Builders of packaging and handling machines need a motor for axes that start, stop and reverse many times a minute. They want an AC servo motor with a 142 mm flange, run by an inverter in the cabinet. It sits in still air close behind the machine wall, where dust and splashing water reach it. The axis holds itself, so no brake is needed.

The wall has an IEC 60072 FF165 seat with tapped M10 holes, so the four fixing screws go in from the motor's side. A clamping coupling seats against the shaft's shoulder in the flange plane and must turn free there. Ready-made cables with M23 plugs arrive from the shaft end: power with 1.5 mm² cores, and signals with 17 contacts. The inverter runs on 400 V mains with a 540 V link. It reads an absolute sine encoder and a thermistor trip. Fitters must be able to change the encoder with the motor in place.

| Item | Target or limit |
|---|---|
| Continuous duty | 6.6 N m at 2,800 rpm, air at 40 °C |
| Peak torque | 39 N m for 1 s, from 33 A |
| No-load speed | 3,500 rpm |
| Load across the shaft | 900 N at the middle of its end; 15,000 h bearing fatigue life at 2,800 rpm |
| Flange | 142 mm square, spigot 130 j6 x 3.5 mm |
| Shaft end | 24 k6 x 40 mm, plain, M8 centre hole |
| Run-out | 0.04 mm at the shaft end, 0.1 mm at spigot and flange |
| Space behind the flange face | 170 mm long, 160 mm wide, 115 mm above and 80 mm below the axis |
| Mass | at most 10 kg |
| Protection | IP65 with both plugs mated |
| Number | 1,500 a year |

The designer's answer:

**What the duty asks**

- Rated power is 6.6 N m x 293 rad/s = 1.9 kW.
- With bearings centred 21 and 106 mm behind the flange face, 900 N on the shaft end puts 900 x 126/85 = 1,334 N on the front bearing and 434 N on the rear one.
- Peak torque stresses the 24 mm shaft end to 16 x 39,000/(π x 24³) = 14 MPa, and 900 N bends the shaft with at most 15 MPa, at the thread relief. Even trebled for notches, both stay far below C45's fatigue strength. Bearing life and length will decide more than shaft strength.

**Getting the torque into 170 mm**

1. *A wide, short rotor.* Torque grows with diameter squared times length. A rotor 85 mm across and 45.5 mm long has a volume of 258 cm³; at 22 kPa of shear it gives 2 x 22 x 0.258 = 11 N m at rest. A 60 mm rotor would need a 91 mm stack and bring the motor to about 199 mm behind the flange.

2. *Twenty poles and 24 teeth, one coil on each tooth.* Many poles mean little flux per pole, so 4.4 mm of iron behind the slots is enough. Ten poles would need about twice that, taken from slots or rotor. The end turns stand only 9.5 mm out of the stack. A winding that spans several teeth has phases crossing at the ends, and only 8.5 mm more at each end would use up the space. The price is a field of 2,800/60 x 10 = 467 Hz, so the stator sheet is 0.35 mm thick.

3. *Magnets set like spokes.* Each pole collects flux from two magnet faces 14 mm deep, 28 mm in all, over a pole pitch of 13.4 mm. Magnets on the surface cannot concentrate flux this way. The blocks are neodymium, 4.5 mm thick. They go in already magnetised, because a fixture cannot saturate them so deep in the iron.

4. *Twenty-two turns of 1 mm wire per coil.* Eight coils in series make a phase of about 0.5 ohm. The estimated 98 V per 1,000 rpm gives 343 V at 3,500 rpm, under the 382 V that a 540 V link can supply (540/√2). In a cold winding, a one-second peak puts 3 x 33² x 0.5 = 1,630 J into 0.5 kg of copper and warms it by about 8 K.

**Holding the stator without pins**

5. *An extruded 6063-T6 housing shrunk over the stack.* The stack is 0.24 mm larger than its 132 mm bore. Aluminium grows away from steel by about 0.12 mm at 100 °C. With the loosest parts 0.025 mm of grip remains, which still holds about 150 N m. A glued slip fit would put a layer of adhesive in the heat path.

6. *Recessed corners.* The fixing screws, not the 160 mm of width, limit the body. On the diagonal a 16 mm screw head reaches in to 74.5 mm from the axis; the housing stops at 71.8 mm. Its recess walls clear the heads by 1.3 mm.

7. *Four M10 screws at each end.* They leave 1.7 mm of wall beside the thread, so they are tightened to 18 N m only.

**A nut that is also the seal's track**

8. *A 6206 in front, a 6204 behind.* At 19.5 kN the 6206 lasts (19.5/1.334)³ = 3,120 million turns, or 18,600 h. A 6205 with 14 kN would give 6,900 h. The front bearing is clamped on both rings and locates the shaft. The rear one slides under a 90 N wave spring, so heat cannot load the pair.

9. *The shaft seal runs on the bearing nut.* Placing the seal ahead of a separate 7 mm nut would push the bearing and everything behind it back by 4 mm, raise the bearing's load to 1,376 N and cut its life to 16,900 h. The nut ends in the flange plane and the hub 1 mm behind it, so a seated coupling turns free.

**Wiring a shield that must come off**

10. *Blind plugs between winding and rear shield.* A ring-shaped board joins all 48 coil ends and carries two keyed sockets. Leads soldered straight to the connectors would have to be cut to remove the shield. Three phase leads and the earth lead run to the power connector. A screened encoder cable and two thermistor leads run to the signal connector.

11. *Encoder behind its own cover.* It sits on a 9 mm stub of the shaft. A thin spring plate stops its case from turning and lets it follow run-out.

**Making**

- Shields and cover: A356, gravity die cast, turned where they fit. The process takes the cores for the lead ways and asks for 2 to 3 degrees of draft.
- Housing: sawn from the extrusion; both register bores and the stator seat are bored in one chucking, for concentricity.
- Laminations: progressive dies, 130 stator and 91 rotor sheets per motor, bonded by their varnish.
- Shaft: C45, turned, with its seats ground between centres.
- Shaft nut: 42CrMo4, turned, its seal track hardened and ground.
- Bearing plate and the encoder's spring plate: laser cut.
- Insulators and slot wedges: moulded PPS. Slot liners: die-cut polyester laminate.
- Rotor plastic: PBT moulded round core and magnets.
- Bought: bearings, wave spring, shim, seal, O-rings, encoder, thermistors, connectors and their dust caps, plugs and sockets, earth lug, magnets, resin and screws.

**Assembly and service**

1. Fit liners and end insulators to the stator stack, wind it, add wedges and thermistors, and solder on the board.
2. Heat the housing to 180 °C, shrink it over the stack, then pot the winding.
3. Push the magnets into the rotor core, overmould it, press it onto the shaft, balance it and add the rear bearing.
4. Fit front bearing, clamping plate and seal to the front shield. Press in the shaft and screw the nut through the greased seal.
5. Wire the rear shield on the bench and plug it onto the stator.
6. Lower the rotor with its front shield into the stator on a guide, because the magnets pull sideways.
7. Fit the encoder, connect the earth, set the encoder's zero and close the cover.

To change the encoder, remove the cover, the plug, the central screw and two spring screws. The zero must then be set again.

**Check against the brief**

- Continuous 6.6 N m: to be tested in still air. It needs 12.8 kPa of shear.
- Reversing many times a minute: not shown. The buyer must give the axis's cycle, so that the winding's heating can be worked out.
- Peak 39 N m at 33 A: to be tested. It needs 76 kPa, with the iron well saturated.
- No-load 3,500 rpm: to be tested; the voltage estimate allows it.
- 900 N for 15,000 h: met by calculation, 18,600 h at the front bearing; the rotor's own weight of about 25 N takes off some 600 h. Grease life is to be tested.
- Flange and spigot: met, at 142 mm square, holes on 165 mm, and 130 j6 x 3.5 mm.
- Plugs: M23 toward the shaft end and 17 signal contacts are met; the power plugs' current rating is open (see below).
- Shaft end: met, 40 mm long and plain, with an M8 centre hole. Its tolerance runs from +0.002 to +0.015 mm, as k6 asks; one that began at 24 mm sharp would start 0.002 mm too low.
- Run-out: to be measured.
- Space: met, at 153 mm long, 142.2 mm wide over the rating plate, 104 mm above and 71 mm below the axis.
- Mass: about 8 kg estimated; to be weighed.
- IP65: to be tested.
- Encoder change in place: missed if the 170 mm space is closed behind. Drawn straight out, the encoder reaches about 175 mm behind the flange face, so before release either the buyer confirms an opening there in every machine, or the drum must end at least 6 mm further forward under a deeper cover with a new seal. The shorter drum leaves the encoder only 0.5 mm to spare and the spring screws room only for a key cut to length, so the change must first be tried in a closed space. The model still has the longer drum with its shallower cover.
- 1,500 a year: the processes suit it; not costed.

Weak spots:

- The thin wall beside the M10 threads limits their tightening.
- The nut passes the seal's lip without a protecting sleeve, so it relies on its lead-in cone and grease. Trial fittings must leave the lip unharmed, or a sleeve is needed.
- The one-second peak of 33 A exceeds the power plugs' 30 A rating. Before release their makers must confirm that peak for the M23 and the blind pair, or larger contacts must replace them; for the M23 pair that means asking the buyer about his cables.
- A potted winding cannot be repaired.

design.py (build123d, millimetres) builds the pieces and their assembly, and ends with product, the parts list, where each made piece names the folder of its shop programs. Its other words: bodies: what moves as one, the first standing still; joins: how the copies of a body hold; joints: a tree, each at 0 in the pose drawn; flexible: thin and springy; cables: drawn only; order: each copy with the way it comes from, and how far; show: about six seconds of the product at work; stands: false if it is held, hung or bolted down; mounted: what a wall, door or bench holds; in_place: wound, tied or threaded where it sits; yearly: how many are made in a year; spec: the ratings, loads, sizes and flows of such a product; drives: what moves each axis; tolerances: datums, sizes and fits that matter, by piece. Part 1 of 2:

FILE: design.py
"""AC servo motor, 142 mm flange: 20 poles, 24 teeth, 6.6 N m at 2,800 rpm, 39 N m peak.

Round pieces are built about their own z axis, which points to the shaft end; their y is up.
Sizes that end in _AT are stations along the shaft, counted from the flange face.
"""

import math

from build123d import *


# Flange: IEC 60072 FF165, spigot 130 j6. Shaft end: 24 k6, shorter than that standard's 50
FRAME = 142
CORNER_CUT = 12
FLANGE_T = 11.5
BOLT_CIRCLE = 165
BOLT_HOLE = 11
SPIGOT_D = 130
SPIGOT_H = 3.5
SHAFT_D = 24.002  # the lower limit of k6
SHOULDER_AT = 0  # in the flange plane, as IEC 60072-1 has it; a coupling seated there clears the hub
SHAFT_END_AT = SHOULDER_AT + 40
CENTRE_MOUTH = 14  # centre hole M8 with a 60 degree cone, wider than that of DIN 332 D
CENTRE_THREAD = 8
CENTRE_DEPTH = 19
EDGE = 0.5  # chamfer on machined edges
LEAD_IN = 1  # chamfer where a seal or a bearing enters

# Tapped holes: pitch by diameter
PITCH = {3: 0.5, 4: 0.7, 8: 1.25, 10: 1.5, 30: 1.5}
DRILL_POINT = 140

# Front shield
RECESS_MOUTH_D = 123
RECESS_FOOT_D = 119.5
RIBS = 8
RIB_W = 3.2
RIB_TOP_AT = -3
POCKET_INNER_D = 73.5
POCKET_OUTER_D = 118.5
POCKET_FLOOR_AT = -13.5
POCKET_DRAFT = 3
CAST_DRAFT = 2
CAST_FILLET = 2.5
HUB_D = 72
HUB_FACE_AT = -1
WEB_BACK_AT = -18.5
INNER_HUB_D = 82
LIP_D = 56
REGISTER_L = 8
REGISTER_WALL = 5
J6 = [-0.011, 0.014]  # on the spigot, and on both shields' registers, which the screws draw into the housing's H7 bores

# Housing and the screws at its ends
HOUSING_L = 99.5
RECESS = 49  # from the middle to the walls of the corner recesses
RECESS_R = 6
CORNER_R = 1
SEAM = 0.4  # chamfer round both ends, against the shields
TIE_X, TIE_Y = 42.3, 61
TIE_THREAD = 10  # tightened to 18 N m only, as 1.7 of wall stands beside the thread
TIE_HOLE = 11
TIE_SEAT_D = 17
TIE_SEAT_DEPTH = 6.3
TIE_SEAT_EDGE = 0.4
TIE_LENGTH = 25
TIE_DEPTH = 23
VOID_X, VOID_Y, VOID_D = 63, 41, 9
REAR_BORE = 130
RELIEF_BORE, RELIEF_FROM, RELIEF_TO = 133.5, -95, -103.5  # keeps 3 from the board's pads, and keys the resin
REAR_AT = -FLANGE_T - HOUSING_L

# O-rings: 1.5 mm cord, squeezed by 23%
CORD = 1.5
GROOVE_DEPTH = 1.15
GROOVE_W = 2.1
GROOVE_FROM = 2.5  # from the seat face

# Rear shield; depths are counted from its seat on the housing
SIDE_EAR_T = 11
TOP_EAR_T = 5.5
TIE_SEAT_T = 4.5
EAR_STOCK = 1.5  # milled off the side ears, flush with the housing
BAND = RECESS + RECESS_R  # half the height of the thick part
DRUM_D = 95
DRUM_L = 42
BLOCK_W = 64
BLOCK_TOP = 62
BLOCK_L = 37.5
REAR_REGISTER_L = 6.5
REAR_HUB_D = 58
REAR_RIB_W, REAR_RIB_H = 4, 5
SHAFT_HOLE = 20
ROOM_D = 75  # the encoder's room
ROOM_STEP = 12.5
ROOM_FLOOR_D, ROOM_FLOOR = 54, 8.5
WAY_D, WAY_Y, WAY_DEPTH = 18, 46, 32  # cored ways for the leads
DROP_D, DROP_DEPTH = 15, 36  # holes under the connectors
EARTH_R = 31

# Encoder cover
COVER_SEAT_D = 91
COVER_PLAY = 0.3
COVER_T = 4
COVER_SPIGOT_L, COVER_SPIGOT_PLAY = 6.5, 0.04
COVER_HOLLOW_D = 67
COVER_CIRCLE = 82
COVER_SCREW_L = 10

# Connectors: M23 angled receptacles, size 1
CONNECTOR_AT = -135
CONNECTOR_APART = 35
FOOT, FOOT_T, FOOT_HOLES = 25, 2.5, 19.8
CONNECTOR_D, CONNECTOR_H = 25.4, 42
NECK_D, NECK_H = 24.6, 12.5
BARREL_D, BARREL_Z = 21.5, 26.5
COLLAR_D, COLLAR_FROM, COLLAR_TO = 24.4, 20, 22.4
MOUTH_THREAD = 23
CAP_D, CAP_RIM_D, CAP_T = 25.2, 27.2, 1.5
SIGNAL_CAP_L, POWER_CAP_L = 17.6, 21.6
FOOT_RING_D = 17
INSERT_BACK = 14

# Bearings 6206 and 6204: bore, outside, width, inner ring's shoulder
FRONT_BEARING = (30, 62, 16, 40.3)
REAR_BEARING = (20, 47, 14, 28.6)
BALL_SHARE = 0.15  # a ball's radius over the difference of the diameters
FRONT_BEARING_AT = -13  # its front face
REAR_BEARING_AT = -99
SEAT_OVER = 0.01  # k5 on the shaft
SLIDE_PLAY = 0.02  # H7 round the rear bearing
PLATE_D, PLATE_T, PLATE_BORE, PLATE_CIRCLE, PLATE_GAP = 84, 3, 55, 73, 0.2  # its screws, at 1.5 N m, dish it over this gap onto the bearing
PLATE_AT = FRONT_BEARING_AT - FRONT_BEARING[2]
WAVE_OD, WAVE_ID, WAVE_T, WAVE_H = 46.6, 39.2, 0.6, 2.2
WAVE_FREE = 3.6  # its height before it is fitted
SHIM_ID, SHIM_T = 37, 0.5
SHIM_AT = REAR_BEARING_AT - REAR_BEARING[2] - WAVE_H - SHIM_T

# Shaft nut and seal
NUT_D = 50
NUT_THREAD = 30
NUT_NOSE_D = 40
NUT_LEAD_D, NUT_LEAD_L = 46.4, 4  # DIN 3760 lead-in for the lip of the shaft seal
NOTCHES, NOTCH_W, NOTCH_DEPTH = 4, 7, 2.7
NOTCH_L = 3  # ends ahead of the seal's edge
NOTCH_R = 1.1  # the cutter's round corners
NUT_TURN = -4.5
SEAL_W = 7
SEAL_AT = -10  # its back, on the hub's lip

# Active part
STACK = 45.5
STATOR_SHEET, ROTOR_SHEET = 0.35, 0.5  # the stator's field turns at 467 Hz, so its sheet is thinner
STACK_AT = -40  # its front face
STACK_END_AT = STACK_AT - STACK
STATOR_D = 132
STATOR_SHRINK = 0.24  # the housing goes on at 180 C; at 100 C 0.1 is left, and at the limits of size 0.025, which holds 150 N m
ROTOR_D = 85
AIR_GAP = 0.6
TEETH = 24
TOOTH_W = 6
SLOT_MOUTH = 3
TIP_EDGE_R, TIP_ROOT_R = 43.9, 44.8
SLOT_FLOOR_R = 61.5
KEY_NOTCH_W, KEY_NOTCH_R = 4, 64.5
POLES = 20
MAGNET_T, MAGNET_W, MAGNET_R = 4.5, 14, 26.5
MAGNET_PLAY = 0.05
NIB_H, NIB_L = 0.8, 0.9  # the shoulders that hold a magnet inward and outward
BRIDGE, SPOKE = 0.7, 1.2
BARRIER_R = 22.5
END_RING_T, END_RING_ID, END_RING_OD = 2, 43, 84
PUTTY_OD, PUTTY_WALL, PUTTY_DEPTH = 62.5, 1.6, 4.5  # a groove on each end ring; its putty corrects up to 60 g mm
CORE_SEAT_D = 34
CORE_SHRINK = 0.06
TABS, TAB_W, TAB_H = 2, 5, 2  # opposite each other, for balance

# Winding: class F, 0.5 ohm a phase, 1.6 N m/A, 98 V between lines at 1,000 rpm
WIRE = 1  # 1.09 over its solderable enamel, grade 2, class 180
WIRE_PITCH = 1.1
LAYER_TURNS = (13, 9)  # the outer layer starts where it leaves a lane of 2.9 for the needle, which is 2.2 thick
LAYER_AT = (3.8, 4.75)  # from the tooth's middle; the outer layer lies in the grooves of the inner one
FIRST_TURN_R = 60.6
LAYER_LIFT = 1  # the outer layer crosses the inner one at the ends
TAIL_R, TAIL_JOG_AT, TAIL_BEND_R = 62.2, -5, 1.5  # both ends of a coil step outward, into the insulator's rim
TAIL_OUT, TAIL_HOLE = 1.5, 1.4

# Insulation: 3 of creepage from the wire to the iron, at the stack's ends and at the tooth tips
LINER_T, LINER_R, LINER_OVER, LINER_LIP = 0.25, 0.5, 3, 1.5
WEDGE_BACK_R, WEDGE_FIN, WEDGE_PLAY, WEDGE_OVER = 46, 1, 0.1, 6
INSULATOR_T, INSULATOR_D, INSULATOR_H, SADDLE_WALL = 3.2, 128.8, 12.5, 1.5  # 0.6 inside the housing, for the resin and the gate's stub
GUIDE_T, GUIDE_W, GUIDE_H = 1.3, 6.4, 9
TAIL_SLOT_DEPTH = 8
PEG_D, PEG_HOLE, PEG_H, PEG_R, PEG_TEETH = 1.8, 2, 4, 62.6, (0, 10, 17)  # uneven, so that the board fits one way only
RIM_R = 61.45
MOULD_DRAFT = 0.6
RESIN_FRONT, RESIN_REAR = 14, 17  # beyond the stack

# Connection board, its two sockets and their plugs in the rear shield
BOARD_OD, BOARD_ID, BOARD_T = 129, 87, 1.6
BOARD_AT = STACK_END_AT - INSULATOR_H - BOARD_T
FILL_D, FILL_R, FILL_ANGLES = 5, 48.5, (232.5, 262.5, 292.5)  # holes for the resin
SOCKET_R, SOCKET_W, SOCKET_H, SOCKET_WALL = 47, 6.6, 8, 0.8
POLE_PITCH, POLE_PIN, POLE_HOLE = 5.7, 1.4, 1.7
PLUG_PLAY, PLUG_NOSE, PLUG_BACK = 0.2, 5.5, 6
PLUG_FLANGE_W, PLUG_FLANGE_T, PLUG_HOLES = 8, 2, 25
THERMISTOR = (8, 3, 2)
THERMISTOR_R, THERMISTOR_TEETH = 52, (9, 11, 13)  # on the end turns of one coil in each of U, V and W
SENSOR_LEAD, SENSOR_HOLE, SENSOR_PADS_OFF = 1.2, 1.3, 11  # the chain's ends meet the board so many degrees beside their beads

# Shaft behind the nut
RELIEF_D, RELIEF_W = 27.7, 3
UNDERCUT_W, UNDERCUT = 1.5, 0.3  # beside each shoulder that a ring or a stack seats on
SHAFT_COLLAR_D = 39
SHOULDER_D = 26
TAIL_D = 16
STUB_D, STUB_L, STUB_AT = 9, 9, -121.5
STUB_MOUTH = 5.3  # 60 degree cone for the grinder's centre

# Encoder and its torque spring
ENCODER_D, ENCODER_L = 48, 20
ENCODER_HUB_D, ENCODER_HUB_L = 14, 13.5
ENCODER_HOLES = 42
ENCODER_PLUG_Y = 19
SPRING_T, SPRING_FRAME, SPRING_ID, SPRING_HOLES = 0.5, 33, 20, 62
SPRING_LINK, SPRING_HORN, SPRING_PAD = 1, 4, 7
SPRING_AT = REAR_AT - ROOM_STEP - SPRING_T

# Small screws: length, and depth of thread by diameter
M3_L, M4_L, SHORT_M4_L = 8, 12, 8
THREAD_DEPTH = {3: 8.5, 4: 11.5}
FOOT_THREAD_DEPTH = 6.5
STUB_THREAD_DEPTH = ROOM_THREAD_DEPTH = 9
CLEAR = {3: 3.4, 4: 4.5}

LABEL, LABEL_R = (60, 40, 0.2), 2  # rating plate on the far side


def tan(degrees):
    return math.tan(math.radians(degrees))


def polar(radius, degrees):
    return (radius * math.cos(math.radians(degrees)), radius * math.sin(math.radians(degrees)))


def turned(point, degrees):
    """A corner (x, y) or (x, y, radius), turned about the origin."""
    c, s = polar(1, degrees)
    return (point[0] * c - point[1] * s, point[0] * s + point[1] * c, *point[2:])


def both_sides(half):
    """Corners above the x axis, followed by their mirror images."""
    return [*half, *[(x, -y, *r) for x, y, *r in reversed(half)]]


def outline(corners, plane=Plane.XY):
    """A closed sketch through corners (x, y), or (x, y, radius) where they are rounded."""
    with BuildSketch(plane) as sketch:
        Polygon(*[c[:2] for c in corners], align=None)
        for x, y, radius in (c for c in corners if len(c) > 2):
            fillet(sketch.vertices().sort_by_distance((x, y, 0))[0], radius)
    return sketch.sketch


def section(corners):
    """Half the section of a round piece, from corners (radius, z)."""
    return outline(corners, Plane.XZ)


def drilled_depth(d, depth):
    """Full diameter under a thread of that depth."""
    return depth + 3 * PITCH[d]


def tapped_hole(d, depth):
    """What drill and tap take out of a blind hole, from z = 0 downward."""
    core, deep = (d - PITCH[d]) / 2, drilled_depth(d, depth)
    with BuildPart() as hole:
        revolve(section([(0, 0), (d / 2, 0), (d / 2, -depth), (core, -depth), (core, -deep), (0, -deep - core / tan(DRILL_POINT / 2))]), Axis.Z)
    return hole.part


def register(d, length, seat, way, play=0):
    """Corners of a centring spigot with its O-ring groove, from the seat face at z = seat to its end."""
    r = (d - play) / 2
    floor = d / 2 - GROOVE_DEPTH
    corners = [(r, 0), (r, GROOVE_FROM), (floor, GROOVE_FROM), (floor, GROOVE_FROM + GROOVE_W), (r, GROOVE_FROM + GROOVE_W), (r, length - EDGE), (r - EDGE, length)]
    return [(x, seat + way * z) for x, z in corners]


TIES = [(sx * TIE_X, sy * TIE_Y) for sx, sy in ((1, 1), (-1, 1), (-1, -1), (1, -1))]
VOIDS = [(sx * VOID_X, sy * VOID_Y) for sx, sy in ((1, 1), (-1, 1), (-1, -1), (1, -1))]
BOLTS = [polar(BOLT_CIRCLE / 2, 45 + 90 * k) for k in range(4)]
PLATE_SCREWS = [polar(PLATE_CIRCLE / 2, 45 + 90 * k) for k in range(4)]
COVER_SCREWS = [polar(COVER_CIRCLE / 2, 90 * k) for k in range(4)]
COVER_JACKS = [polar(COVER_CIRCLE / 2, 45 + 180 * k) for k in range(2)]
PLUG_ANGLES = [math.degrees(math.atan2(WAY_Y, way * CONNECTOR_APART / 2)) for way in (-1, 1)]  # thermistors, phases
PLUG_SCREWS = [turned((SOCKET_R, way * PLUG_HOLES / 2), angle) for angle in PLUG_ANGLES for way in (-1, 1)]
SPRING_SCREWS = [(0, SPRING_HOLES / 2), (0, -SPRING_HOLES / 2)]
ENCODER_SCREWS = [(ENCODER_HOLES / 2, 0), (-ENCODER_HOLES / 2, 0)]
CONNECTORS = [-CONNECTOR_APART / 2, CONNECTOR_APART / 2]  # signal, power
FOOT_SCREWS = [(sx * FOOT_HOLES / 2, sy * FOOT_HOLES / 2) for sx in (-1, 1) for sy in (-1, 1)]
FLANGE = [turned(c, 90 * k) for k in range(4) for c in ((FRAME / 2, FRAME / 2 - CORNER_CUT), (FRAME / 2 - CORNER_CUT, FRAME / 2))]
CROSS = [turned(c, 90 * k) for k in range(4) for c in ((FRAME / 2, RECESS, CORNER_R), (RECESS, RECESS, RECESS_R), (RECESS, FRAME / 2, CORNER_R))]

# ---------------------------------------------------------------- front shield

INNER_HUB_AT = PLATE_AT + PLATE_GAP
FRONT_REGISTER_AT = -FLANGE_T - REGISTER_L
SPIGOT_FACE = [(SPIGOT_D / 2, 0), (SPIGOT_D / 2, SPIGOT_H - EDGE), (SPIGOT_D / 2 - EDGE, SPIGOT_H), (RECESS_MOUTH_D / 2, SPIGOT_H), (RECESS_FOOT_D / 2, RIB_TOP_AT)]
HUB_FACE = [(HUB_D / 2, RIB_TOP_AT), (HUB_D / 2, HUB_FACE_AT - EDGE), (HUB_D / 2 - EDGE, HUB_FACE_AT)]
SEAL_SEAT = [(FRONT_BEARING[1] / 2 + EDGE, HUB_FACE_AT), (FRONT_BEARING[1] / 2, HUB_FACE_AT - LEAD_IN * 1.5), (FRONT_BEARING[1] / 2, SEAL_AT), (LIP_D / 2, SEAL_AT)]  # DIN 3760
FRONT_SEAT = [(FRONT_BEARING[1] / 2 + EDGE, INNER_HUB_AT), (FRONT_BEARING[1] / 2, INNER_HUB_AT + EDGE), (FRONT_BEARING[1] / 2, FRONT_BEARING_AT), (LIP_D / 2, FRONT_BEARING_AT)]
FRONT_REGISTER = register(STATOR_D, REGISTER_L, -FLANGE_T, -1)
FRONT_WEB = [(STATOR_D / 2 - REGISTER_WALL, FRONT_REGISTER_AT), (STATOR_D / 2 - REGISTER_WALL - 1, WEB_BACK_AT),
             (INNER_HUB_D / 2 + (WEB_BACK_AT - INNER_HUB_AT) * tan(POCKET_DRAFT), WEB_BACK_AT, CAST_FILLET), (INNER_HUB_D / 2, INNER_HUB_AT)]


def rib_pocket(top=SPIGOT_H + 3):
    """One cast pocket between two ribs, from its floor up to z = top."""
    below, above = (RIB_TOP_AT - POCKET_FLOOR_AT) * tan(POCKET_DRAFT), (top - RIB_TOP_AT) * tan(POCKET_DRAFT)
    inner, outer, half = POCKET_INNER_D / 2, POCKET_OUTER_D / 2, RIB_W / 2
    rib = [(-half - below, POCKET_FLOOR_AT), (half + below, POCKET_FLOOR_AT), (half - above, top), (-half + above, top)]
    with BuildPart() as pocket:
        revolve(section([(inner + below, POCKET_FLOOR_AT), (outer - below, POCKET_FLOOR_AT), (outer + above, top), (inner - above, top)]), Axis.Z, 360 / RIBS)
        for angle in (0, 360 / RIBS):
            extrude(outline(rib, Plane.YZ.rotated((0, 0, angle))), FRAME, both=True, mode=Mode.SUBTRACT)
        fillet(pocket.edges().filter_by(lambda e: e.center().Z < top - 1), CAST_FILLET)
    return pocket.part


def make_front_shield():
    with BuildPart() as shield:
        extrude(outline(FLANGE), -FLANGE_T, dir=(0, 0, 1))
        with BuildSketch():
            Circle(POCKET_OUTER_D / 2 + 2)
        extrude(amount=-FLANGE_T, mode=Mode.SUBTRACT)
        revolve(section([*SPIGOT_FACE, *HUB_FACE, *SEAL_SEAT, *FRONT_SEAT[::-1], *FRONT_WEB[::-1], *FRONT_REGISTER[::-1]]), Axis.Z)
        pocket = rib_pocket()
        with PolarLocations(0, RIBS):
            add(pocket, mode=Mode.SUBTRACT)
        with Locations(*BOLTS):
            CounterSinkHole(BOLT_HOLE / 2, BOLT_HOLE / 2 + EDGE, FLANGE_T, 90)
        with Locations(*TIES):
            CounterBoreHole(TIE_HOLE / 2, TIE_SEAT_D / 2, TIE_SEAT_DEPTH, FLANGE_T)
            Cone(TIE_SEAT_D / 2, TIE_SEAT_D / 2 + TIE_SEAT_EDGE, TIE_SEAT_EDGE, align=(Align.CENTER, Align.CENTER, Align.MAX), mode=Mode.SUBTRACT)
        hole = tapped_hole(4, THREAD_DEPTH[4])
        with Locations(*[Location((x, y, INNER_HUB_AT), (180, 0, 0)) for x, y in PLATE_SCREWS]):
            add(hole, mode=Mode.SUBTRACT)
    return shield.part


def make_bearing_plate():  # clamps the front bearing's outer ring
    with BuildPart() as plate:
        with BuildSketch():
            Circle(PLATE_D / 2)
            Circle(PLATE_BORE / 2, mode=Mode.SUBTRACT)
            with Locations(*PLATE_SCREWS):
                Circle(CLEAR[4] / 2, mode=Mode.SUBTRACT)
        extrude(amount=PLATE_T)
    return plate.part


# ---------------------------------------------------------------- housing

STATOR_STOP = STACK_END_AT + FLANGE_T  # the shoulder behind the stack
HOUSING_BORE = [(STATOR_D / 2 + EDGE, 0), (STATOR_D / 2, -LEAD_IN * 1.5), (STATOR_D / 2, STATOR_STOP), (REAR_BORE / 2, STATOR_STOP),
                (REAR_BORE / 2, -HOUSING_L + LEAD_IN * 1.5), (REAR_BORE / 2 + EDGE, -HOUSING_L)]


def make_housing():
    with BuildPart() as housing:
        extrude(outline(CROSS), -HOUSING_L, dir=(0, 0, 1))
        chamfer([edge for face in housing.faces().filter_by(Plane.XY) for edge in face.edges()], SEAM)
        revolve(section([(0, 0), *HOUSING_BORE, (0, -HOUSING_L)]), Axis.Z, mode=Mode.SUBTRACT)
        with Locations((0, 0, STATOR_STOP + UNDERCUT_W / 2)):
            Cylinder(STATOR_D / 2 + UNDERCUT, UNDERCUT_W, mode=Mode.SUBTRACT)
        with Locations((0, 0, (RELIEF_FROM + RELIEF_TO) / 2 + FLANGE_T)):
            Cylinder(RELIEF_BORE / 2, RELIEF_FROM - RELIEF_TO, mode=Mode.SUBTRACT)
        with Locations(*VOIDS):
            Hole(VOID_D / 2)
        with Locations(*TIES):
            Hole((TIE_THREAD - PITCH[TIE_THREAD]) / 2)
        with Locations(*[(x, y, z) for x, y in TIES for z in (0, -HOUSING_L)]):
            Cylinder(TIE_THREAD / 2, 2 * TIE_DEPTH, mode=Mode.SUBTRACT)
    return housing.part


def make_rating_plate():
    with BuildPart() as label:
        with BuildSketch():
            RectangleRounded(LABEL[0], LABEL[1], LABEL_R)
        extrude(amount=LABEL[2])
    return label.part


# ---------------------------------------------------------------- rear shield and cover

REAR_HUB_H = REAR_BEARING_AT - REAR_AT
REAR_SEAT_FLOOR = SHIM_AT - REAR_AT
REAR_SEAT_R = (REAR_BEARING[1] + SLIDE_PLAY) / 2
REAR_REGISTER = register(REAR_BORE, REAR_REGISTER_L, 0, 1)
REAR_SEAT = [(REAR_SEAT_R + LEAD_IN, REAR_HUB_H), (REAR_SEAT_R, REAR_HUB_H - LEAD_IN), (REAR_SEAT_R, REAR_SEAT_FLOOR), (SHAFT_HOLE / 2, REAR_SEAT_FLOOR)]
COVER_SEAT = COVER_T - DRUM_L
ENCODER_ROOM = [(COVER_SEAT_D / 2, -DRUM_L), (COVER_SEAT_D / 2, COVER_SEAT), (ROOM_D / 2 + EDGE, COVER_SEAT), (ROOM_D / 2, COVER_SEAT + LEAD_IN * 1.5), (ROOM_D / 2, -ROOM_STEP),
                (ROOM_FLOOR_D / 2, -ROOM_STEP), (ROOM_FLOOR_D / 2, -ROOM_FLOOR), (SHAFT_HOLE / 2, -ROOM_FLOOR)]
REAR_WEB = [(REAR_BORE / 2 - REGISTER_WALL, REAR_REGISTER_L), (REAR_BORE / 2 - REGISTER_WALL - REAR_REGISTER_L * tan(POCKET_DRAFT), 0, 1),
            (REAR_HUB_D / 2 + REAR_HUB_H * tan(POCKET_DRAFT), 0, CAST_FILLET), (REAR_HUB_D / 2, REAR_HUB_H)]
CAST_CROSS = [(x + math.copysign(EAR_STOCK, x) * (abs(x) > BAND), y, r) for x, y, r in CROSS]
CONNECTOR_Z = CONNECTOR_AT - REAR_AT
PAD_SCREWS = [(x + dx, CONNECTOR_Z + dz) for x in CONNECTORS for dx, dz in FOOT_SCREWS]


def rear_skin(top=BLOCK_TOP, top_draft=0):
    """The cast outside behind the seat face: ears, drum and connector block, whose top is at y = top."""
    lean = tan(CAST_DRAFT)
    step = [(BAND + SIDE_EAR_T * lean, -TOP_EAR_T, 1), (BAND, -SIDE_EAR_T - TOP_EAR_T), (FRAME, -SIDE_EAR_T - TOP_EAR_T), (FRAME, -TOP_EAR_T)]
    block = [(BLOCK_W / 2 + BLOCK_L * lean, 0), (BLOCK_W / 2, -BLOCK_L, CORNER_R), (-BLOCK_W / 2, -BLOCK_L, CORNER_R), (-BLOCK_W / 2 - BLOCK_L * lean, 0)]
    with BuildPart() as connector_block:
        extrude(outline(block, Plane.XZ), FRAME, dir=(0, 1, 0))
        split(bisect_by=Plane((0, top, -BLOCK_L), z_dir=(0, 1, -tan(top_draft))), keep=Keep.BOTTOM)
    with BuildPart() as skin:
        with BuildSketch(Plane.XY.rotated((180, 0, 0))):
            add(outline(CAST_CROSS))
        extrude(amount=SIDE_EAR_T, taper=CAST_DRAFT)
        for way in (1, -1):
            extrude(outline([(way * y, z, *r) for y, z, *r in step], Plane.YZ), FRAME, both=True, mode=Mode.SUBTRACT)
        root = DRUM_D / 2 + (DRUM_L - SIDE_EAR_T) * lean
        revolve(section([(0, -SIDE_EAR_T), (root + 2 * CAST_FILLET, -SIDE_EAR_T + 1), (root + 2 * CAST_FILLET, -SIDE_EAR_T), (root, -SIDE_EAR_T, CAST_FILLET),
                         (DRUM_D / 2, -DRUM_L, CORNER_R), (0, -DRUM_L)]), Axis.Z)
        add(connector_block.part)
    return skin.part


def rear_ribs():
    """The ribs between bearing hub and register; at the top, where the plugs sit, the connector block stands in for one."""
    half, lean = REAR_RIB_W / 2, REAR_RIB_H * tan(POCKET_DRAFT)
    side = [(2 * REAR_RIB_W, -1), (2 * REAR_RIB_W, 0), (half + lean, 0, 1.5), (half, REAR_RIB_H, 1)]
    rib = [*side, *[(-x, z, *r) for x, z, *r in reversed(side)]]
    with BuildPart() as ribs:
        for k in range(1, RIBS):
            plane = Plane.YZ.rotated((0, 0, 90 + 360 / RIBS * k)).offset(REAR_HUB_D / 2 - 1)
            extrude(outline(rib, plane), (REAR_BORE - REAR_HUB_D) / 2 - REGISTER_WALL + 2, dir=plane.z_dir)
    return ribs.part


def lead_ways():
    """The two cored ways from the winding's room to the connectors."""
    with BuildPart() as way:
        revolve(section([(0, 0), (WAY_D / 2, 0), (WAY_D / 2 - WAY_DEPTH * tan(CAST_DRAFT), -WAY_DEPTH, CAST_FILLET), (0, -WAY_DEPTH)]), Axis.Z)
    with BuildPart() as ways:
        with Locations(*[(x, WAY_Y) for x in CONNECTORS]):
            add(way.part)
    return ways.part


def make_rear_shield():
    m3, m4, foot = tapped_hole(3, THREAD_DEPTH[3]), tapped_hole(4, ROOM_THREAD_DEPTH), tapped_hole(3, FOOT_THREAD_DEPTH)
    with BuildPart() as shield:
        add(rear_skin())
        Box(FRAME, 2 * FRAME, 2 * FRAME, mode=Mode.INTERSECT)
        revolve(section([(0, -1), (REAR_REGISTER[0][0], -1), *REAR_REGISTER, *REAR_WEB, (0, REAR_HUB_H)]), Axis.Z)
        add(rear_ribs())
        add(lead_ways(), mode=Mode.SUBTRACT)
        revolve(section([(0, REAR_HUB_H), *REAR_SEAT, *ENCODER_ROOM[::-1], (0, -DRUM_L)]), Axis.Z, mode=Mode.SUBTRACT)
        with Locations(*[Location((x, y, -SIDE_EAR_T), (180, 0, 0)) for x, y in TIES]):
            CounterBoreHole(TIE_HOLE / 2, TIE_SEAT_D / 2, SIDE_EAR_T - TIE_SEAT_T, SIDE_EAR_T)
        with Locations(*[Location((x, y, COVER_SEAT), (180, 0, 0)) for x, y in COVER_SCREWS], *PLUG_SCREWS):
            add(m3, mode=Mode.SUBTRACT)
        with Locations(*[Location((x, y, -ROOM_STEP), (180, 0, 0)) for x, y in (*SPRING_SCREWS, (EARTH_R, 0))]):
            add(m4, mode=Mode.SUBTRACT)
        with Locations(*[Location((x, BLOCK_TOP, z), (-90, 0, 0)) for x, z in PAD_SCREWS]):
            add(foot, mode=Mode.SUBTRACT)
        with Locations(*[Location((x, BLOCK_TOP, CONNECTOR_Z), (-90, 0, 0)) for x in CONNECTORS]):
            Hole(DROP_D / 2, DROP_DEPTH)
    return shield.part


COVER_R = (COVER_SEAT_D - COVER_PLAY) / 2
COVER_REGISTER = register(ROOM_D, COVER_SPIGOT_L, 0, 1, COVER_SPIGOT_PLAY)
COVER_HOLLOW = [(COVER_HOLLOW_D / 2, COVER_SPIGOT_L), (COVER_HOLLOW_D / 2 - COVER_SPIGOT_L * tan(POCKET_DRAFT), 0, CAST_FILLET), (0, 0)]
COUNTERSINK_D = 6.8  # takes the head of ISO 10642 M3


def make_encoder_cover():
    with BuildPart() as cover:
        revolve(section([(0, -COVER_T), (COVER_R, -COVER_T), (COVER_R, -EDGE), (COVER_R - EDGE, 0), *COVER_REGISTER, *COVER_HOLLOW]), Axis.Z)
        with Locations(*[Location((x, y, -COVER_T), (180, 0, 0)) for x, y in COVER_SCREWS]):
            CounterSinkHole(CLEAR[3] / 2, COUNTERSINK_D / 2, COVER_T, 90)
        with Locations(*COVER_JACKS):  # M3: two of its own screws push the sunk cover out
            Hole(3 / 2, COVER_T)
    return cover.part


# ---------------------------------------------------------------- shaft and rotor


def step(d, at):
    """The chamfered start of a seat whose end face is at z = at, on the rear half of the shaft."""
    return [(d / 2 - EDGE, at), (d / 2, at + EDGE)]


FRONT_JOURNAL, REAR_JOURNAL = FRONT_BEARING[0] + SEAT_OVER, REAR_BEARING[0] + SEAT_OVER
THREAD_END_AT = FRONT_BEARING_AT + RELIEF_W
CORE_SEAT_END_AT = STACK_END_AT - 2
REAR_JOURNAL_END_AT = REAR_BEARING_AT - REAR_BEARING[2] - 1
SHAFT_REAR_AT = STUB_AT - STUB_L
STUB_PLAY = 0.005
STUB_SEAT = STUB_D - STUB_PLAY  # 9 g6
JOURNAL_LEAD_IN = [(FRONT_JOURNAL / 2 - EDGE, FRONT_BEARING_AT - 0.5), (FRONT_JOURNAL / 2, FRONT_BEARING_AT - 0.5 - EDGE)]
SHAFT_FRONT = [(SHAFT_D / 2 - EDGE, SHAFT_END_AT), (SHAFT_D / 2, SHAFT_END_AT - EDGE), (SHAFT_D / 2, SHOULDER_AT, 1), (NUT_THREAD / 2 - LEAD_IN, SHOULDER_AT),
               (NUT_THREAD / 2, SHOULDER_AT - LEAD_IN), (NUT_THREAD / 2, THREAD_END_AT), (RELIEF_D / 2, THREAD_END_AT), (RELIEF_D / 2, JOURNAL_LEAD_IN[0][1]),
               *JOURNAL_LEAD_IN, (FRONT_JOURNAL / 2, PLATE_AT), (SHAFT_COLLAR_D / 2, PLATE_AT)]
SHAFT_REAR = [*step(STUB_SEAT, SHAFT_REAR_AT), (STUB_SEAT / 2, STUB_AT), *step(TAIL_D, STUB_AT), (TAIL_D / 2, REAR_JOURNAL_END_AT),
              *step(REAR_JOURNAL, REAR_JOURNAL_END_AT), (REAR_JOURNAL / 2, REAR_BEARING_AT), *step(SHOULDER_D, REAR_BEARING_AT), (SHOULDER_D / 2, CORE_SEAT_END_AT, 2),
              *step(CORE_SEAT_D, CORE_SEAT_END_AT), (CORE_SEAT_D / 2, STACK_AT), (SHAFT_COLLAR_D / 2, STACK_AT)]
UNDERCUTS = [(FRONT_JOURNAL, PLATE_AT), (CORE_SEAT_D, STACK_AT - UNDERCUT_W), (REAR_JOURNAL, REAR_BEARING_AT - UNDERCUT_W), (STUB_SEAT, STUB_AT - UNDERCUT_W)]  # seat, rear wall
KEYWAY_W, KEYWAY_DEPTH, KEYWAY_L = TAB_W + 0.2, TAB_H + 0.3, STACK + TAB_W


def make_shaft():
    centre, stub = tapped_hole(CENTRE_THREAD, CENTRE_DEPTH), tapped_hole(4, STUB_THREAD_DEPTH)
    with BuildPart() as shaft:
        revolve(section([(0, SHAFT_END_AT), *SHAFT_FRONT, *SHAFT_REAR[::-1], (0, SHAFT_REAR_AT)]), Axis.Z)
        for d, z in UNDERCUTS:
            revolve(section([(d / 2 - UNDERCUT, z), (d / 2, z), (d / 2, z + UNDERCUT_W), (d / 2 - UNDERCUT, z + UNDERCUT_W)]), Axis.Z, mode=Mode.SUBTRACT)
        with Locations((0, 0, SHAFT_END_AT)):
            add(centre, mode=Mode.SUBTRACT)
            CounterSinkHole(1, CENTRE_MOUTH / 2, 1, 60)
        with Locations(Location((0, 0, SHAFT_REAR_AT), (180, 0, 0))):
            add(stub, mode=Mode.SUBTRACT)
            CounterSinkHole(1, STUB_MOUTH / 2, 1, 60)
        for k in range(TABS):  # keyways for the laminations' tabs
            with BuildSketch(Plane.YZ.rotated((0, 0, 360 / TABS * k)).offset(CORE_SEAT_D / 2 - KEYWAY_DEPTH)):
                with Locations((0, STACK_AT - KEYWAY_L / 2)):
                    SlotCenterToCenter(KEYWAY_L, KEYWAY_W, rotation=90)
            extrude(amount=SHAFT_COLLAR_D / 2, mode=Mode.SUBTRACT)
    return shaft.part


NUT_L = SHOULDER_AT - FRONT_BEARING_AT
NUT_OUTSIDE = [(NUT_D / 2 - 0.3, NUT_L), (NUT_D / 2, NUT_L - 0.3), (NUT_D / 2, 1 + NUT_LEAD_L), (NUT_LEAD_D / 2, 1), (NUT_NOSE_D / 2, 1), (NUT_NOSE_D / 2, 0)]


def make_shaft_nut():
    with BuildPart() as nut:
        revolve(section([(NUT_THREAD / 2, NUT_L), *NUT_OUTSIDE, (NUT_THREAD / 2 + EDGE, 0), (NUT_THREAD / 2, EDGE)]), Axis.Z)
        with BuildSketch(Plane.XY.offset(NUT_L)):
            with PolarLocations(NUT_D / 2, NOTCHES):
                RectangleRounded(2 * NOTCH_DEPTH, NOTCH_W, NOTCH_R)
        extrude(amount=-NOTCH_L, mode=Mode.SUBTRACT)
    return nut.part


def flux_barriers():
    """Upper corners of the inner and the outer flux barrier of the pocket along x; the inner one narrows to a neck at its magnet, and the outer one is as narrow all along."""
    neck, nib = MAGNET_T / 2 + MAGNET_PLAY - NIB_H, MAGNET_R - MAGNET_PLAY - NIB_L
    spoke = lambda r: (r, r * tan(180 / POLES) - SPOKE / 2)
    return [spoke(BARRIER_R), spoke(nib - SPOKE / 2), (nib, neck)], [(ROTOR_D / 2 - BRIDGE, neck)]


def magnet_pocket():
    """Corners of one pocket, which lies along x: inner flux barrier, magnet's room between four shoulders, outer flux barrier."""
    near, far, half = MAGNET_R - MAGNET_PLAY, MAGNET_R + MAGNET_W + MAGNET_PLAY, MAGNET_T / 2 + MAGNET_PLAY
    inner, outer = flux_barriers()
    return both_sides([*inner, (near, half - NIB_H), (near, half), (far, half), (far, half - NIB_H), *outer])


def rotor_bore():
    """The bore's diameter, and the corners of one of the tabs that clock the sheet."""
    return CORE_SEAT_D - CORE_SHRINK, both_sides([(CORE_SEAT_D / 2 - TAB_H, TAB_W / 2), (CORE_SEAT_D / 2 + 1, TAB_W / 2)])


def make_rotor_lamination():
    bore, tab = rotor_bore()
    pocket, tab = outline(magnet_pocket()), outline(tab)
    with BuildPart() as sheet:
        with BuildSketch():
            Circle(ROTOR_D / 2)
            Circle(bore / 2, mode=Mode.SUBTRACT)
            with PolarLocations(0, TABS):
                add(tab)
            with PolarLocations(0, POLES):
                add(pocket, mode=Mode.SUBTRACT)
        extrude(amount=ROTOR_SHEET)
    return sheet.part


def make_magnet():  # magnetised along y
    with BuildPart() as magnet:
        Box(MAGNET_W, MAGNET_T, STACK, align=(Align.MIN, Align.CENTER, Align.MIN))
    return magnet.part


def make_rotor_overmould():
    """Two end rings, each with a groove for balancing putty, joined by the plastic that fills the flux barriers."""
    inner, outer = flux_barriers()
    barriers = [outline(both_sides([*inner, (MAGNET_R, inner[-1][1])])), outline(both_sides([(MAGNET_R + MAGNET_W, outer[0][1]), *outer]))]
    bore, lip, top, lean = END_RING_ID / 2, PUTTY_OD / 2, END_RING_T + PUTTY_DEPTH, (END_RING_T + PUTTY_DEPTH) * tan(MOULD_DRAFT)
    ring = [(bore, 0), (END_RING_OD / 2, 0), (END_RING_OD / 2, END_RING_T), (lip, END_RING_T), (lip - lean, top), (lip - PUTTY_WALL + lean, top), (lip - PUTTY_WALL, END_RING_T, EDGE),
            (bore + PUTTY_WALL, END_RING_T, EDGE), (bore + PUTTY_WALL - lean, top), (bore + lean, top)]
    with BuildPart() as overmould:
        with BuildSketch():
            with PolarLocations(0, POLES):
                add(barriers)
        extrude(amount=STACK)
        for face, way in ((0, -1), (STACK, 1)):
            revolve(section([(r, face + way * z, *radius) for r, z, *radius in ring]), Axis.Z)
    return overmould.part


# ---------------------------------------------------------------- stator

HALF_TOOTH_PITCH = 180 / TEETH
STATOR_BORE = ROTOR_D + 2 * AIR_GAP
MOUTH_EDGE = (TIP_EDGE_R + 0.2, SLOT_MOUTH / 2)


def on_tooth(along, across):
    """A point beside the tooth above the x axis, as the slot that lies along x sees it."""
    return turned((along, -across), HALF_TOOTH_PITCH)


def slot_corner(across, floor):
    """Where a line beside the tooth meets the slot's floor."""
    c, s = polar(1, HALF_TOOTH_PITCH)
    return on_tooth((floor - across * s) / c, across)


def stator_slot():
    """Corners of one slot, which lies along x and is open to the bore."""
    return both_sides([(ROTOR_D / 2 - 1, SLOT_MOUTH / 2), MOUTH_EDGE, on_tooth(TIP_ROOT_R, TOOTH_W / 2), (*slot_corner(TOOTH_W / 2, SLOT_FLOOR_R), LINER_R)])


def stator_notch():
    """Corners of the notch behind the tooth that lies along x."""
    return both_sides([(KEY_NOTCH_R, KEY_NOTCH_W / 2, 0.3), (STATOR_D / 2 + 1, KEY_NOTCH_W / 2)])


def make_stator_lamination():
    slot, notch = outline(stator_slot()), outline(stator_notch())
    with BuildPart() as sheet:
        with BuildSketch():
            Circle((STATOR_D + STATOR_SHRINK) / 2)
            Circle(STATOR_BORE / 2, mode=Mode.SUBTRACT)
            with PolarLocations(0, TEETH, HALF_TOOTH_PITCH):
                add(slot, mode=Mode.SUBTRACT)
            with PolarLocations(0, 4):  # keys of the fixtures clock the stack by these; later the resin fills them
                add(notch, mode=Mode.SUBTRACT)
        extrude(amount=STATOR_SHEET)
    return sheet.part


LINER_L, WEDGE_L = STACK + 2 * LINER_OVER, STACK + 2 * WEDGE_OVER
TIP_ROOT = on_tooth(TIP_ROOT_R, TOOTH_W / 2)
LIP_TURN = math.degrees(math.atan2(TIP_ROOT[1] - MOUTH_EDGE[1], TIP_ROOT[0] - MOUTH_EDGE[0])) - HALF_TOOTH_PITCH
SLOT_ANGLES = [HALF_TOOTH_PITCH * (2 * k + 1) for k in range(TEETH)]
WEDGE_IN_SLOT = Location(Plane((0, 0, -WEDGE_OVER), x_dir=(0, 0, 1), z_dir=(0, 1, 0)))


def liner_side(inset):
    """Corners so far inside the slot's upper wall: the lip's end at the mouth, the tooth tip's root, the floor."""
    setback = inset * tan(LIP_TURN / 2)
    root, lip = on_tooth(TIP_ROOT_R + setback, TOOTH_W / 2 + inset), polar(LINER_LIP - setback, HALF_TOOTH_PITCH + LIP_TURN)
    return [(root[0] - lip[0], root[1] - lip[1]), root, slot_corner(TOOTH_W / 2 + inset, SLOT_FLOOR_R - inset)]


def liner_face(inset):
    """Corners of the liner's outer (inset 0) or inner face, with its four folds."""
    end, *folds = liner_side(inset)
    return both_sides([end, *[(*fold, LINER_R + LINER_T - inset) for fold in folds]])


def make_slot_liner():  # covers the slot's floor and flanks, and the backs of the tooth tips
    with BuildPart() as liner:
        extrude(outline([*liner_face(0), *liner_face(LINER_T)[::-1]]), LINER_L, dir=(0, 0, 1))
    return liner.part


def make_slot_wedge():  # x runs along the slot, y outward
    """Its head closes the slot on the liner's lips, and its fin stands between the two coils."""
    inset = LINER_T + WEDGE_PLAY
    end, root, floor = liner_side(inset)
    back = on_tooth(WEDGE_BACK_R, TOOTH_W / 2 + inset)
    with BuildPart() as wedge:
        extrude(outline(both_sides([end, root, back, (back[0], WEDGE_FIN / 2, 0.3), (floor[0], WEDGE_FIN / 2)]), Plane.YZ), WEDGE_L, dir=(1, 0, 0))
    return wedge.part


TAILS = [(TAIL_R, LAYER_AT[0]), (TAIL_R, -LAYER_AT[1])]  # start and end of the coil on the tooth along x
PEGS = [polar(PEG_R, 360 / TEETH * k) for k in PEG_TEETH]
RIM_LEAN = (INSULATOR_H - INSULATOR_T) * tan(MOULD_DRAFT)
RIM = [(RIM_R, INSULATOR_T), (RIM_R + RIM_LEAN, INSULATOR_H), (INSULATOR_D / 2 - RIM_LEAN, INSULATOR_H), (INSULATOR_D / 2, INSULATOR_T)]


def make_end_insulator():
    """Covers one end of the stack: on each tooth a hollow saddle, whose edges shut the liners in, and a guide at the tip.
    Its rim holds the coils' ends in slots and carries the board on three pegs; it stands turned over at the rear."""
    slot, rim, bore = outline(stator_slot()), INSULATOR_D / 2, STATOR_BORE / 2 + 0.3
    guide_r, saddle_r = bore + 0.1 + GUIDE_T / 2, TOOTH_W / 2 + LINER_T
    with BuildPart() as tooth:
        with BuildSketch(Plane.YZ.offset(guide_r)):
            with Locations((0, INSULATOR_T)):
                Circle(saddle_r)
                Rectangle(2 * TOOTH_W, TOOTH_W, align=(Align.CENTER, Align.MAX), mode=Mode.SUBTRACT)
        extrude(amount=TAIL_R - guide_r)
        with BuildSketch(Plane.XY.offset(INSULATOR_T)):
            with Locations((guide_r, 0)):
                Rectangle(GUIDE_T, GUIDE_W)
        extrude(amount=GUIDE_H - INSULATOR_T, taper=MOULD_DRAFT)
    with BuildPart() as hollows:
        half = saddle_r - SADDLE_WALL
        with BuildSketch(Plane.XY):
            with Locations(((TIP_ROOT_R + 1 + SLOT_FLOOR_R) / 2, 0)):
                Rectangle(SLOT_FLOOR_R - TIP_ROOT_R - 1, 2 * half)
        extrude(amount=INSULATOR_T + half, taper=MOULD_DRAFT)
        fillet(hollows.edges().filter_by(Axis.X).group_by(Axis.Z)[-1], half - 0.2)
        with BuildSketch(Plane.XY.offset(INSULATOR_H - TAIL_SLOT_DEPTH)):
            with Locations(*[(x - WIRE / 2, -y) for x, y in TAILS]):
                SlotOverall(2 * WIRE, WIRE)
        extrude(amount=TAIL_SLOT_DEPTH, taper=-MOULD_DRAFT)
    with BuildPart() as peg:
        revolve(section([(0, 0), (PEG_D / 2, 0), (PEG_D / 2, BOARD_T), (PEG_D / 2 - 0.4, PEG_H), (0, PEG_H)]), Axis.Z)
    with BuildPart() as insulator:
        revolve(section([(bore, 0), (rim - INSULATOR_T * tan(MOULD_DRAFT), 0), (rim, INSULATOR_T), (bore, INSULATOR_T)]), Axis.Z)
        with BuildSketch():
            with PolarLocations(0, TEETH, HALF_TOOTH_PITCH):
                add(slot)
        extrude(amount=INSULATOR_T, mode=Mode.SUBTRACT)
        revolve(section(RIM), Axis.Z)
        with PolarLocations(0, TEETH):
            add(tooth.part)
            add(hollows.part, mode=Mode.SUBTRACT)
        with Locations(*[(x, -y, INSULATOR_H) for x, y in PEGS]):
            add(peg.part)
    return insulator.part


TAIL_END = -INSULATOR_H - BOARD_T - TAIL_OUT
TAIL_JOG = TAIL_R - FIRST_TURN_R  # at 45 degrees
END_TURN_H = INSULATOR_T + LAYER_LIFT + math.hypot(LAYER_AT[1], WIRE_PITCH / 4) + WIRE / 2


def coil_runs():
    """The wire's straight runs (x, y, from z, to z): inward in the first layer, outward in the second. z = 0 is the stack's rear face."""
    inner, outer = (2 * turns for turns in LAYER_TURNS)
    runs, z = [], -INSULATOR_T
    for k, step in enumerate([*range(inner), *reversed(range(outer))]):
        over = INSULATOR_T + LAYER_LIFT * (k >= inner - 1)
        side, end = (1, STACK + over) if k % 2 == 0 else (-1, -over)
        runs.append((FIRST_TURN_R - step * WIRE_PITCH / 2, side * LAYER_AT[k >= inner], z, end))
        z = end
    return runs


def coil_tail(x, y, z):
    """Corners of one end of the coil, from its run out to the board."""
    return [(x, y, z), (x, y, TAIL_JOG_AT), (TAIL_R, y, TAIL_JOG_AT - TAIL_JOG), (TAIL_R, y, TAIL_END)]


def make_coil():
    runs = coil_runs()
    start, finish = coil_tail(*runs[0][:3])[::-1], coil_tail(*runs[-1][:2], runs[-1][3])
    with BuildPart() as coil:
        with BuildLine() as wire:
            FilletPolyline(*start, radius=TAIL_BEND_R)
            for (x, y, begin, end), after in zip(runs, [*runs[1:], None]):
                Line((x, y, begin), (x, y, end))
                if after:
                    TangentArc((x, y, end), after[:3], tangent=(0, 0, end - begin))
            FilletPolyline(*finish, radius=TAIL_BEND_R)
        with BuildSketch(Plane(start[0])):
            Circle(WIRE / 2)
        sweep(path=wire.wire())
    return coil.part


def coil_tails(k):
    """Where the start and the end of the coil on tooth k pass through the board."""
    return [turned(tail, 360 / TEETH * k) for tail in TAILS]


def pole_row(poles):
    """The contacts of a socket or plug, along its y."""
    return [(0, POLE_PITCH * (k - (poles - 1) / 2)) for k in range(poles)]


SENSOR_PINS, PHASE_PINS = ([turned((SOCKET_R, y), angle) for _, y in pole_row(poles)] for angle, poles in zip(PLUG_ANGLES, (2, 3)))
THERMISTOR_ANGLES = [360 / TEETH * k for k in THERMISTOR_TEETH]
SENSOR_ANGLES = [THERMISTOR_ANGLES[0] - SENSOR_PADS_OFF, THERMISTOR_ANGLES[-1] + SENSOR_PADS_OFF]
SENSOR_PADS = [polar(SOCKET_R, angle) for angle in SENSOR_ANGLES]
FILLS = [polar(FILL_R, angle) for angle in FILL_ANGLES]


def make_connection_board():  # joins the coils into three phases and a star
    tails = [tail for k in range(TEETH) for tail in coil_tails(k)]
    with BuildPart() as board:
        with BuildSketch():
            Circle(BOARD_OD / 2)
            Circle(BOARD_ID / 2, mode=Mode.SUBTRACT)
            for places, d in ((tails, TAIL_HOLE), (PEGS, PEG_HOLE), (FILLS, FILL_D), (PHASE_PINS + SENSOR_PINS, POLE_HOLE), (SENSOR_PADS, SENSOR_HOLE)):
                with Locations(*places):
                    Circle(d / 2, mode=Mode.SUBTRACT)
        extrude(amount=BOARD_T)
    return board.part


def make_thermistor():  # one of three beads in series, in its sleeves; it bears on the winding at z = 0
    with BuildPart() as sensor:
        Box(*THERMISTOR, align=(Align.MIN, Align.CENTER, Align.MAX))
    return sensor.part


def keyed(poles, width):
    """The outline of a socket or plug; two cut corners let them mate one way only."""
    x, y = width / 2, (width + (poles - 1) * POLE_PITCH) / 2
    cut = 0.3 * width
    return outline(both_sides([(-x, y), (x - cut, y), (x, y - cut)]))


def socket(poles):
    """It stands on the board at z = 0 and opens toward -z."""
    with BuildPart() as body:
        extrude(keyed(poles, SOCKET_W), SOCKET_H, dir=(0, 0, -1))
        with BuildSketch(Plane.XY.offset(-SOCKET_H)):
            add(keyed(poles, SOCKET_W - 2 * SOCKET_WALL))
        extrude(amount=PLUG_NOSE, mode=Mode.SUBTRACT)
        with Locations(*pole_row(poles)):
            Cylinder(POLE_PIN / 2, 2 * BOARD_T - EDGE, align=(Align.CENTER, Align.CENTER, Align.MIN))
    return body.part

def plug(poles):
    """Its flange lies on the rear shield at z = 0."""
    width = SOCKET_W - 2 * SOCKET_WALL - 2 * PLUG_PLAY
    with BuildPart() as body:
        extrude(keyed(poles, width), PLUG_FLANGE_T + PLUG_NOSE, dir=(0, 0, 1))
        chamfer(body.edges().group_by(Axis.Z)[-1], LEAD_IN)
        with BuildSketch():
            SlotCenterToCenter((poles - 1) * POLE_PITCH, width, rotation=90)
        extrude(amount=-PLUG_BACK)
        with BuildSketch():
            SlotCenterToCenter(PLUG_HOLES - 2, PLUG_FLANGE_W, rotation=90)
            with Locations((0, PLUG_HOLES / 2), (0, -PLUG_HOLES / 2)):
                Circle(CLEAR[3] / 2, mode=Mode.SUBTRACT)
        extrude(amount=PLUG_FLANGE_T)
    return body.part


def make_phase_socket():
    return socket(len(PHASE_PINS))


def make_sensor_socket():
    return socket(len(SENSOR_PINS))


def make_phase_plug():
    return plug(len(PHASE_PINS))


def make_sensor_plug():
    return plug(len(SENSOR_PINS))


def make_potting_resin():  # z = 0 is the stack's rear face
    """Cast round a mandrel with the stator in its housing: a cap over each end of the winding, joined through slots and notches."""
    bore, board, relief, rim = STATOR_BORE / 2 + 0.1, BOARD_AT - STACK_END_AT, RELIEF_FROM - STACK_END_AT, INSULATOR_D / 2
    insulator = [(bore, INSULATOR_T), *RIM, (rim, 0)]
    front = [*[(r, STACK + z) for r, z in insulator], (STATOR_D / 2, STACK), (STATOR_D / 2, STACK + RESIN_FRONT), (bore, STACK + RESIN_FRONT)]
    under_board = [(RIM[1][0], -INSULATOR_H), (BOARD_ID / 2, -INSULATOR_H), (BOARD_ID / 2, board), (BOARD_OD / 2, board), (BOARD_OD / 2, -INSULATOR_H)]
    rear = [*[(r, -z) for r, z in insulator[:2]], *under_board, *[(r, -z) for r, z in insulator[-2:]], (REAR_BORE / 2, 0), (REAR_BORE / 2, relief),
            (RELIEF_BORE / 2, relief), (RELIEF_BORE / 2, -RESIN_REAR), (bore, -RESIN_REAR)]
    back, floor = on_tooth(WEDGE_BACK_R, TOOTH_W / 2 + LINER_T), liner_side(LINER_T)[-1]
    half = LAYER_AT[1] + WIRE / 2
    with BuildPart() as tooth:
        with BuildSketch(Plane.YZ.offset(WEDGE_BACK_R)):
            with Locations((0, STACK / 2)):
                SlotOverall(STACK + 2 * END_TURN_H + 0.2, 2 * half, rotation=90)
        extrude(amount=TAIL_R - WEDGE_BACK_R)
        with Locations((0, 0, STACK / 2)):
            Box(WEDGE_BACK_R, GUIDE_W, STACK + 2 * GUIDE_H, align=(Align.MIN, Align.CENTER, Align.CENTER))
        with Locations(*[(x - TAIL_JOG / 2, y, -INSULATOR_T) for x, y in TAILS]):
            Box(TAIL_JOG + TAIL_HOLE, TAIL_HOLE, -TAIL_END - INSULATOR_T, align=(Align.CENTER, Align.CENTER, Align.MAX))
    wedge, bead = make_slot_wedge(), make_thermistor()
    with BuildPart() as resin:
        for cap in (front, rear):
            revolve(section(cap), Axis.Z)
        with BuildSketch(Plane.XY.offset(-INSULATOR_T)):
            with PolarLocations(0, TEETH, HALF_TOOTH_PITCH):
                add(outline(both_sides([back, floor])))
        extrude(amount=STACK + 2 * INSULATOR_T)
        with BuildSketch():
            with PolarLocations(0, 4):
                add(outline(stator_notch()))
            Circle(STATOR_D / 2 - 0.1, mode=Mode.INTERSECT)
        extrude(amount=STACK)
        with Locations(*[(x, y, board + BOARD_T / 2) for x, y in FILLS]):
            Cylinder(FILL_D / 2, BOARD_T)
        with PolarLocations(0, TEETH):
            add(tooth.part, mode=Mode.SUBTRACT)
        with Locations(*[Rot(0, 0, angle) * WEDGE_IN_SLOT for angle in SLOT_ANGLES]):
            add(wedge, mode=Mode.SUBTRACT)
        with Locations(*[(x, y, z) for x, y in PEGS for y, z in ((y, -INSULATOR_H - PEG_H / 2), (-y, STACK + INSULATOR_H + PEG_H / 2))]):
            Cylinder(PEG_HOLE / 2, PEG_H, mode=Mode.SUBTRACT)
        with Locations(*[Rot(0, 0, angle) * Pos(THERMISTOR_R, 0, -END_TURN_H) for angle in THERMISTOR_ANGLES]):
            add(bead, mode=Mode.SUBTRACT)
        for angle, pins in zip(PLUG_ANGLES, (SENSOR_PINS, PHASE_PINS)):
            with Locations(Rot(0, 0, angle) * Pos(SOCKET_R, 0, board)):
                add(extrude(keyed(len(pins), SOCKET_W), SOCKET_H, dir=(0, 0, -1), mode=Mode.PRIVATE), mode=Mode.SUBTRACT)
        with Locations(*[(x, y, board + BOARD_T) for x, y in SENSOR_PINS + PHASE_PINS]):
            Cylinder(POLE_HOLE / 2, 2 * BOARD_T, mode=Mode.SUBTRACT)
    return resin.part


# ---------------------------------------------------------------- encoder


def spring_outline():
    """A frame with a thin link along each side: two end in the encoder's pads, two in the feet on the shield."""
    x, link, pad, frame = ENCODER_HOLES / 2, SPRING_LINK / 2, SPRING_PAD / 2, SPRING_FRAME / 2

    def side(screw):
        return [(x + link, -frame, 3), (x + link, -pad, 1), (screw + pad, -pad, 1.5), (screw + pad, pad, 1.5), (x - pad, pad, 1.5), (x - pad, -pad, 1.5),
                (x - link, -pad, 1), (x - link, SPRING_HORN - frame, 1), (frame, SPRING_HORN - frame, 1)]
    return [turned(corner, 90 * k) for k, screw in enumerate((x, SPRING_HOLES / 2) * 2) for corner in side(screw)]


def make_torque_spring():  # keeps the encoder's case from turning and gives way to run-out and end play; it sits unloaded
    shape = outline(spring_outline())
    with BuildPart() as spring:
        with BuildSketch():
            add(shape)
            Circle(SPRING_ID / 2, mode=Mode.SUBTRACT)
            with Locations(*SPRING_SCREWS):
                Circle(CLEAR[4] / 2, mode=Mode.SUBTRACT)
            with Locations(*ENCODER_SCREWS):
                Circle(CLEAR[3] / 2, mode=Mode.SUBTRACT)
        extrude(amount=SPRING_T)
    return spring.part


def make_encoder_case():  # z = 0 is the face of its two feet
    hole = tapped_hole(3, THREAD_DEPTH[3])
    with BuildPart() as case:
        revolve(section([(ENCODER_HUB_D / 2 + 0.05, -1), (ENCODER_D / 2, -1), (ENCODER_D / 2, -ENCODER_L, 1.5), (ENCODER_HUB_D / 2 + 0.05, -ENCODER_L)]), Axis.Z)
        with BuildSketch():
            with Locations(*ENCODER_SCREWS):
                Circle(2.9)
        extrude(amount=-1)
        with Locations((CONNECTORS[0], ENCODER_PLUG_Y, CONNECTOR_AT - SPRING_AT)):  # keyed socket with the cable's plug in it
            Box(7, 10, 12, align=(Align.CENTER, Align.MAX, Align.CENTER))
        with Locations(*ENCODER_SCREWS):
            add(hole, mode=Mode.SUBTRACT)
    return case.part


def make_encoder_hub():
    bore, outside = STUB_D / 2, ENCODER_HUB_D / 2
    with BuildPart() as hub:
        revolve(section([(bore + 0.3, 0), (outside, 0), (outside, -ENCODER_HUB_L), (CLEAR[4] / 2, -ENCODER_HUB_L), (CLEAR[4] / 2, -STUB_L - 1), (bore, -STUB_L - 1), (bore, -0.3)]), Axis.Z)
    return hub.part
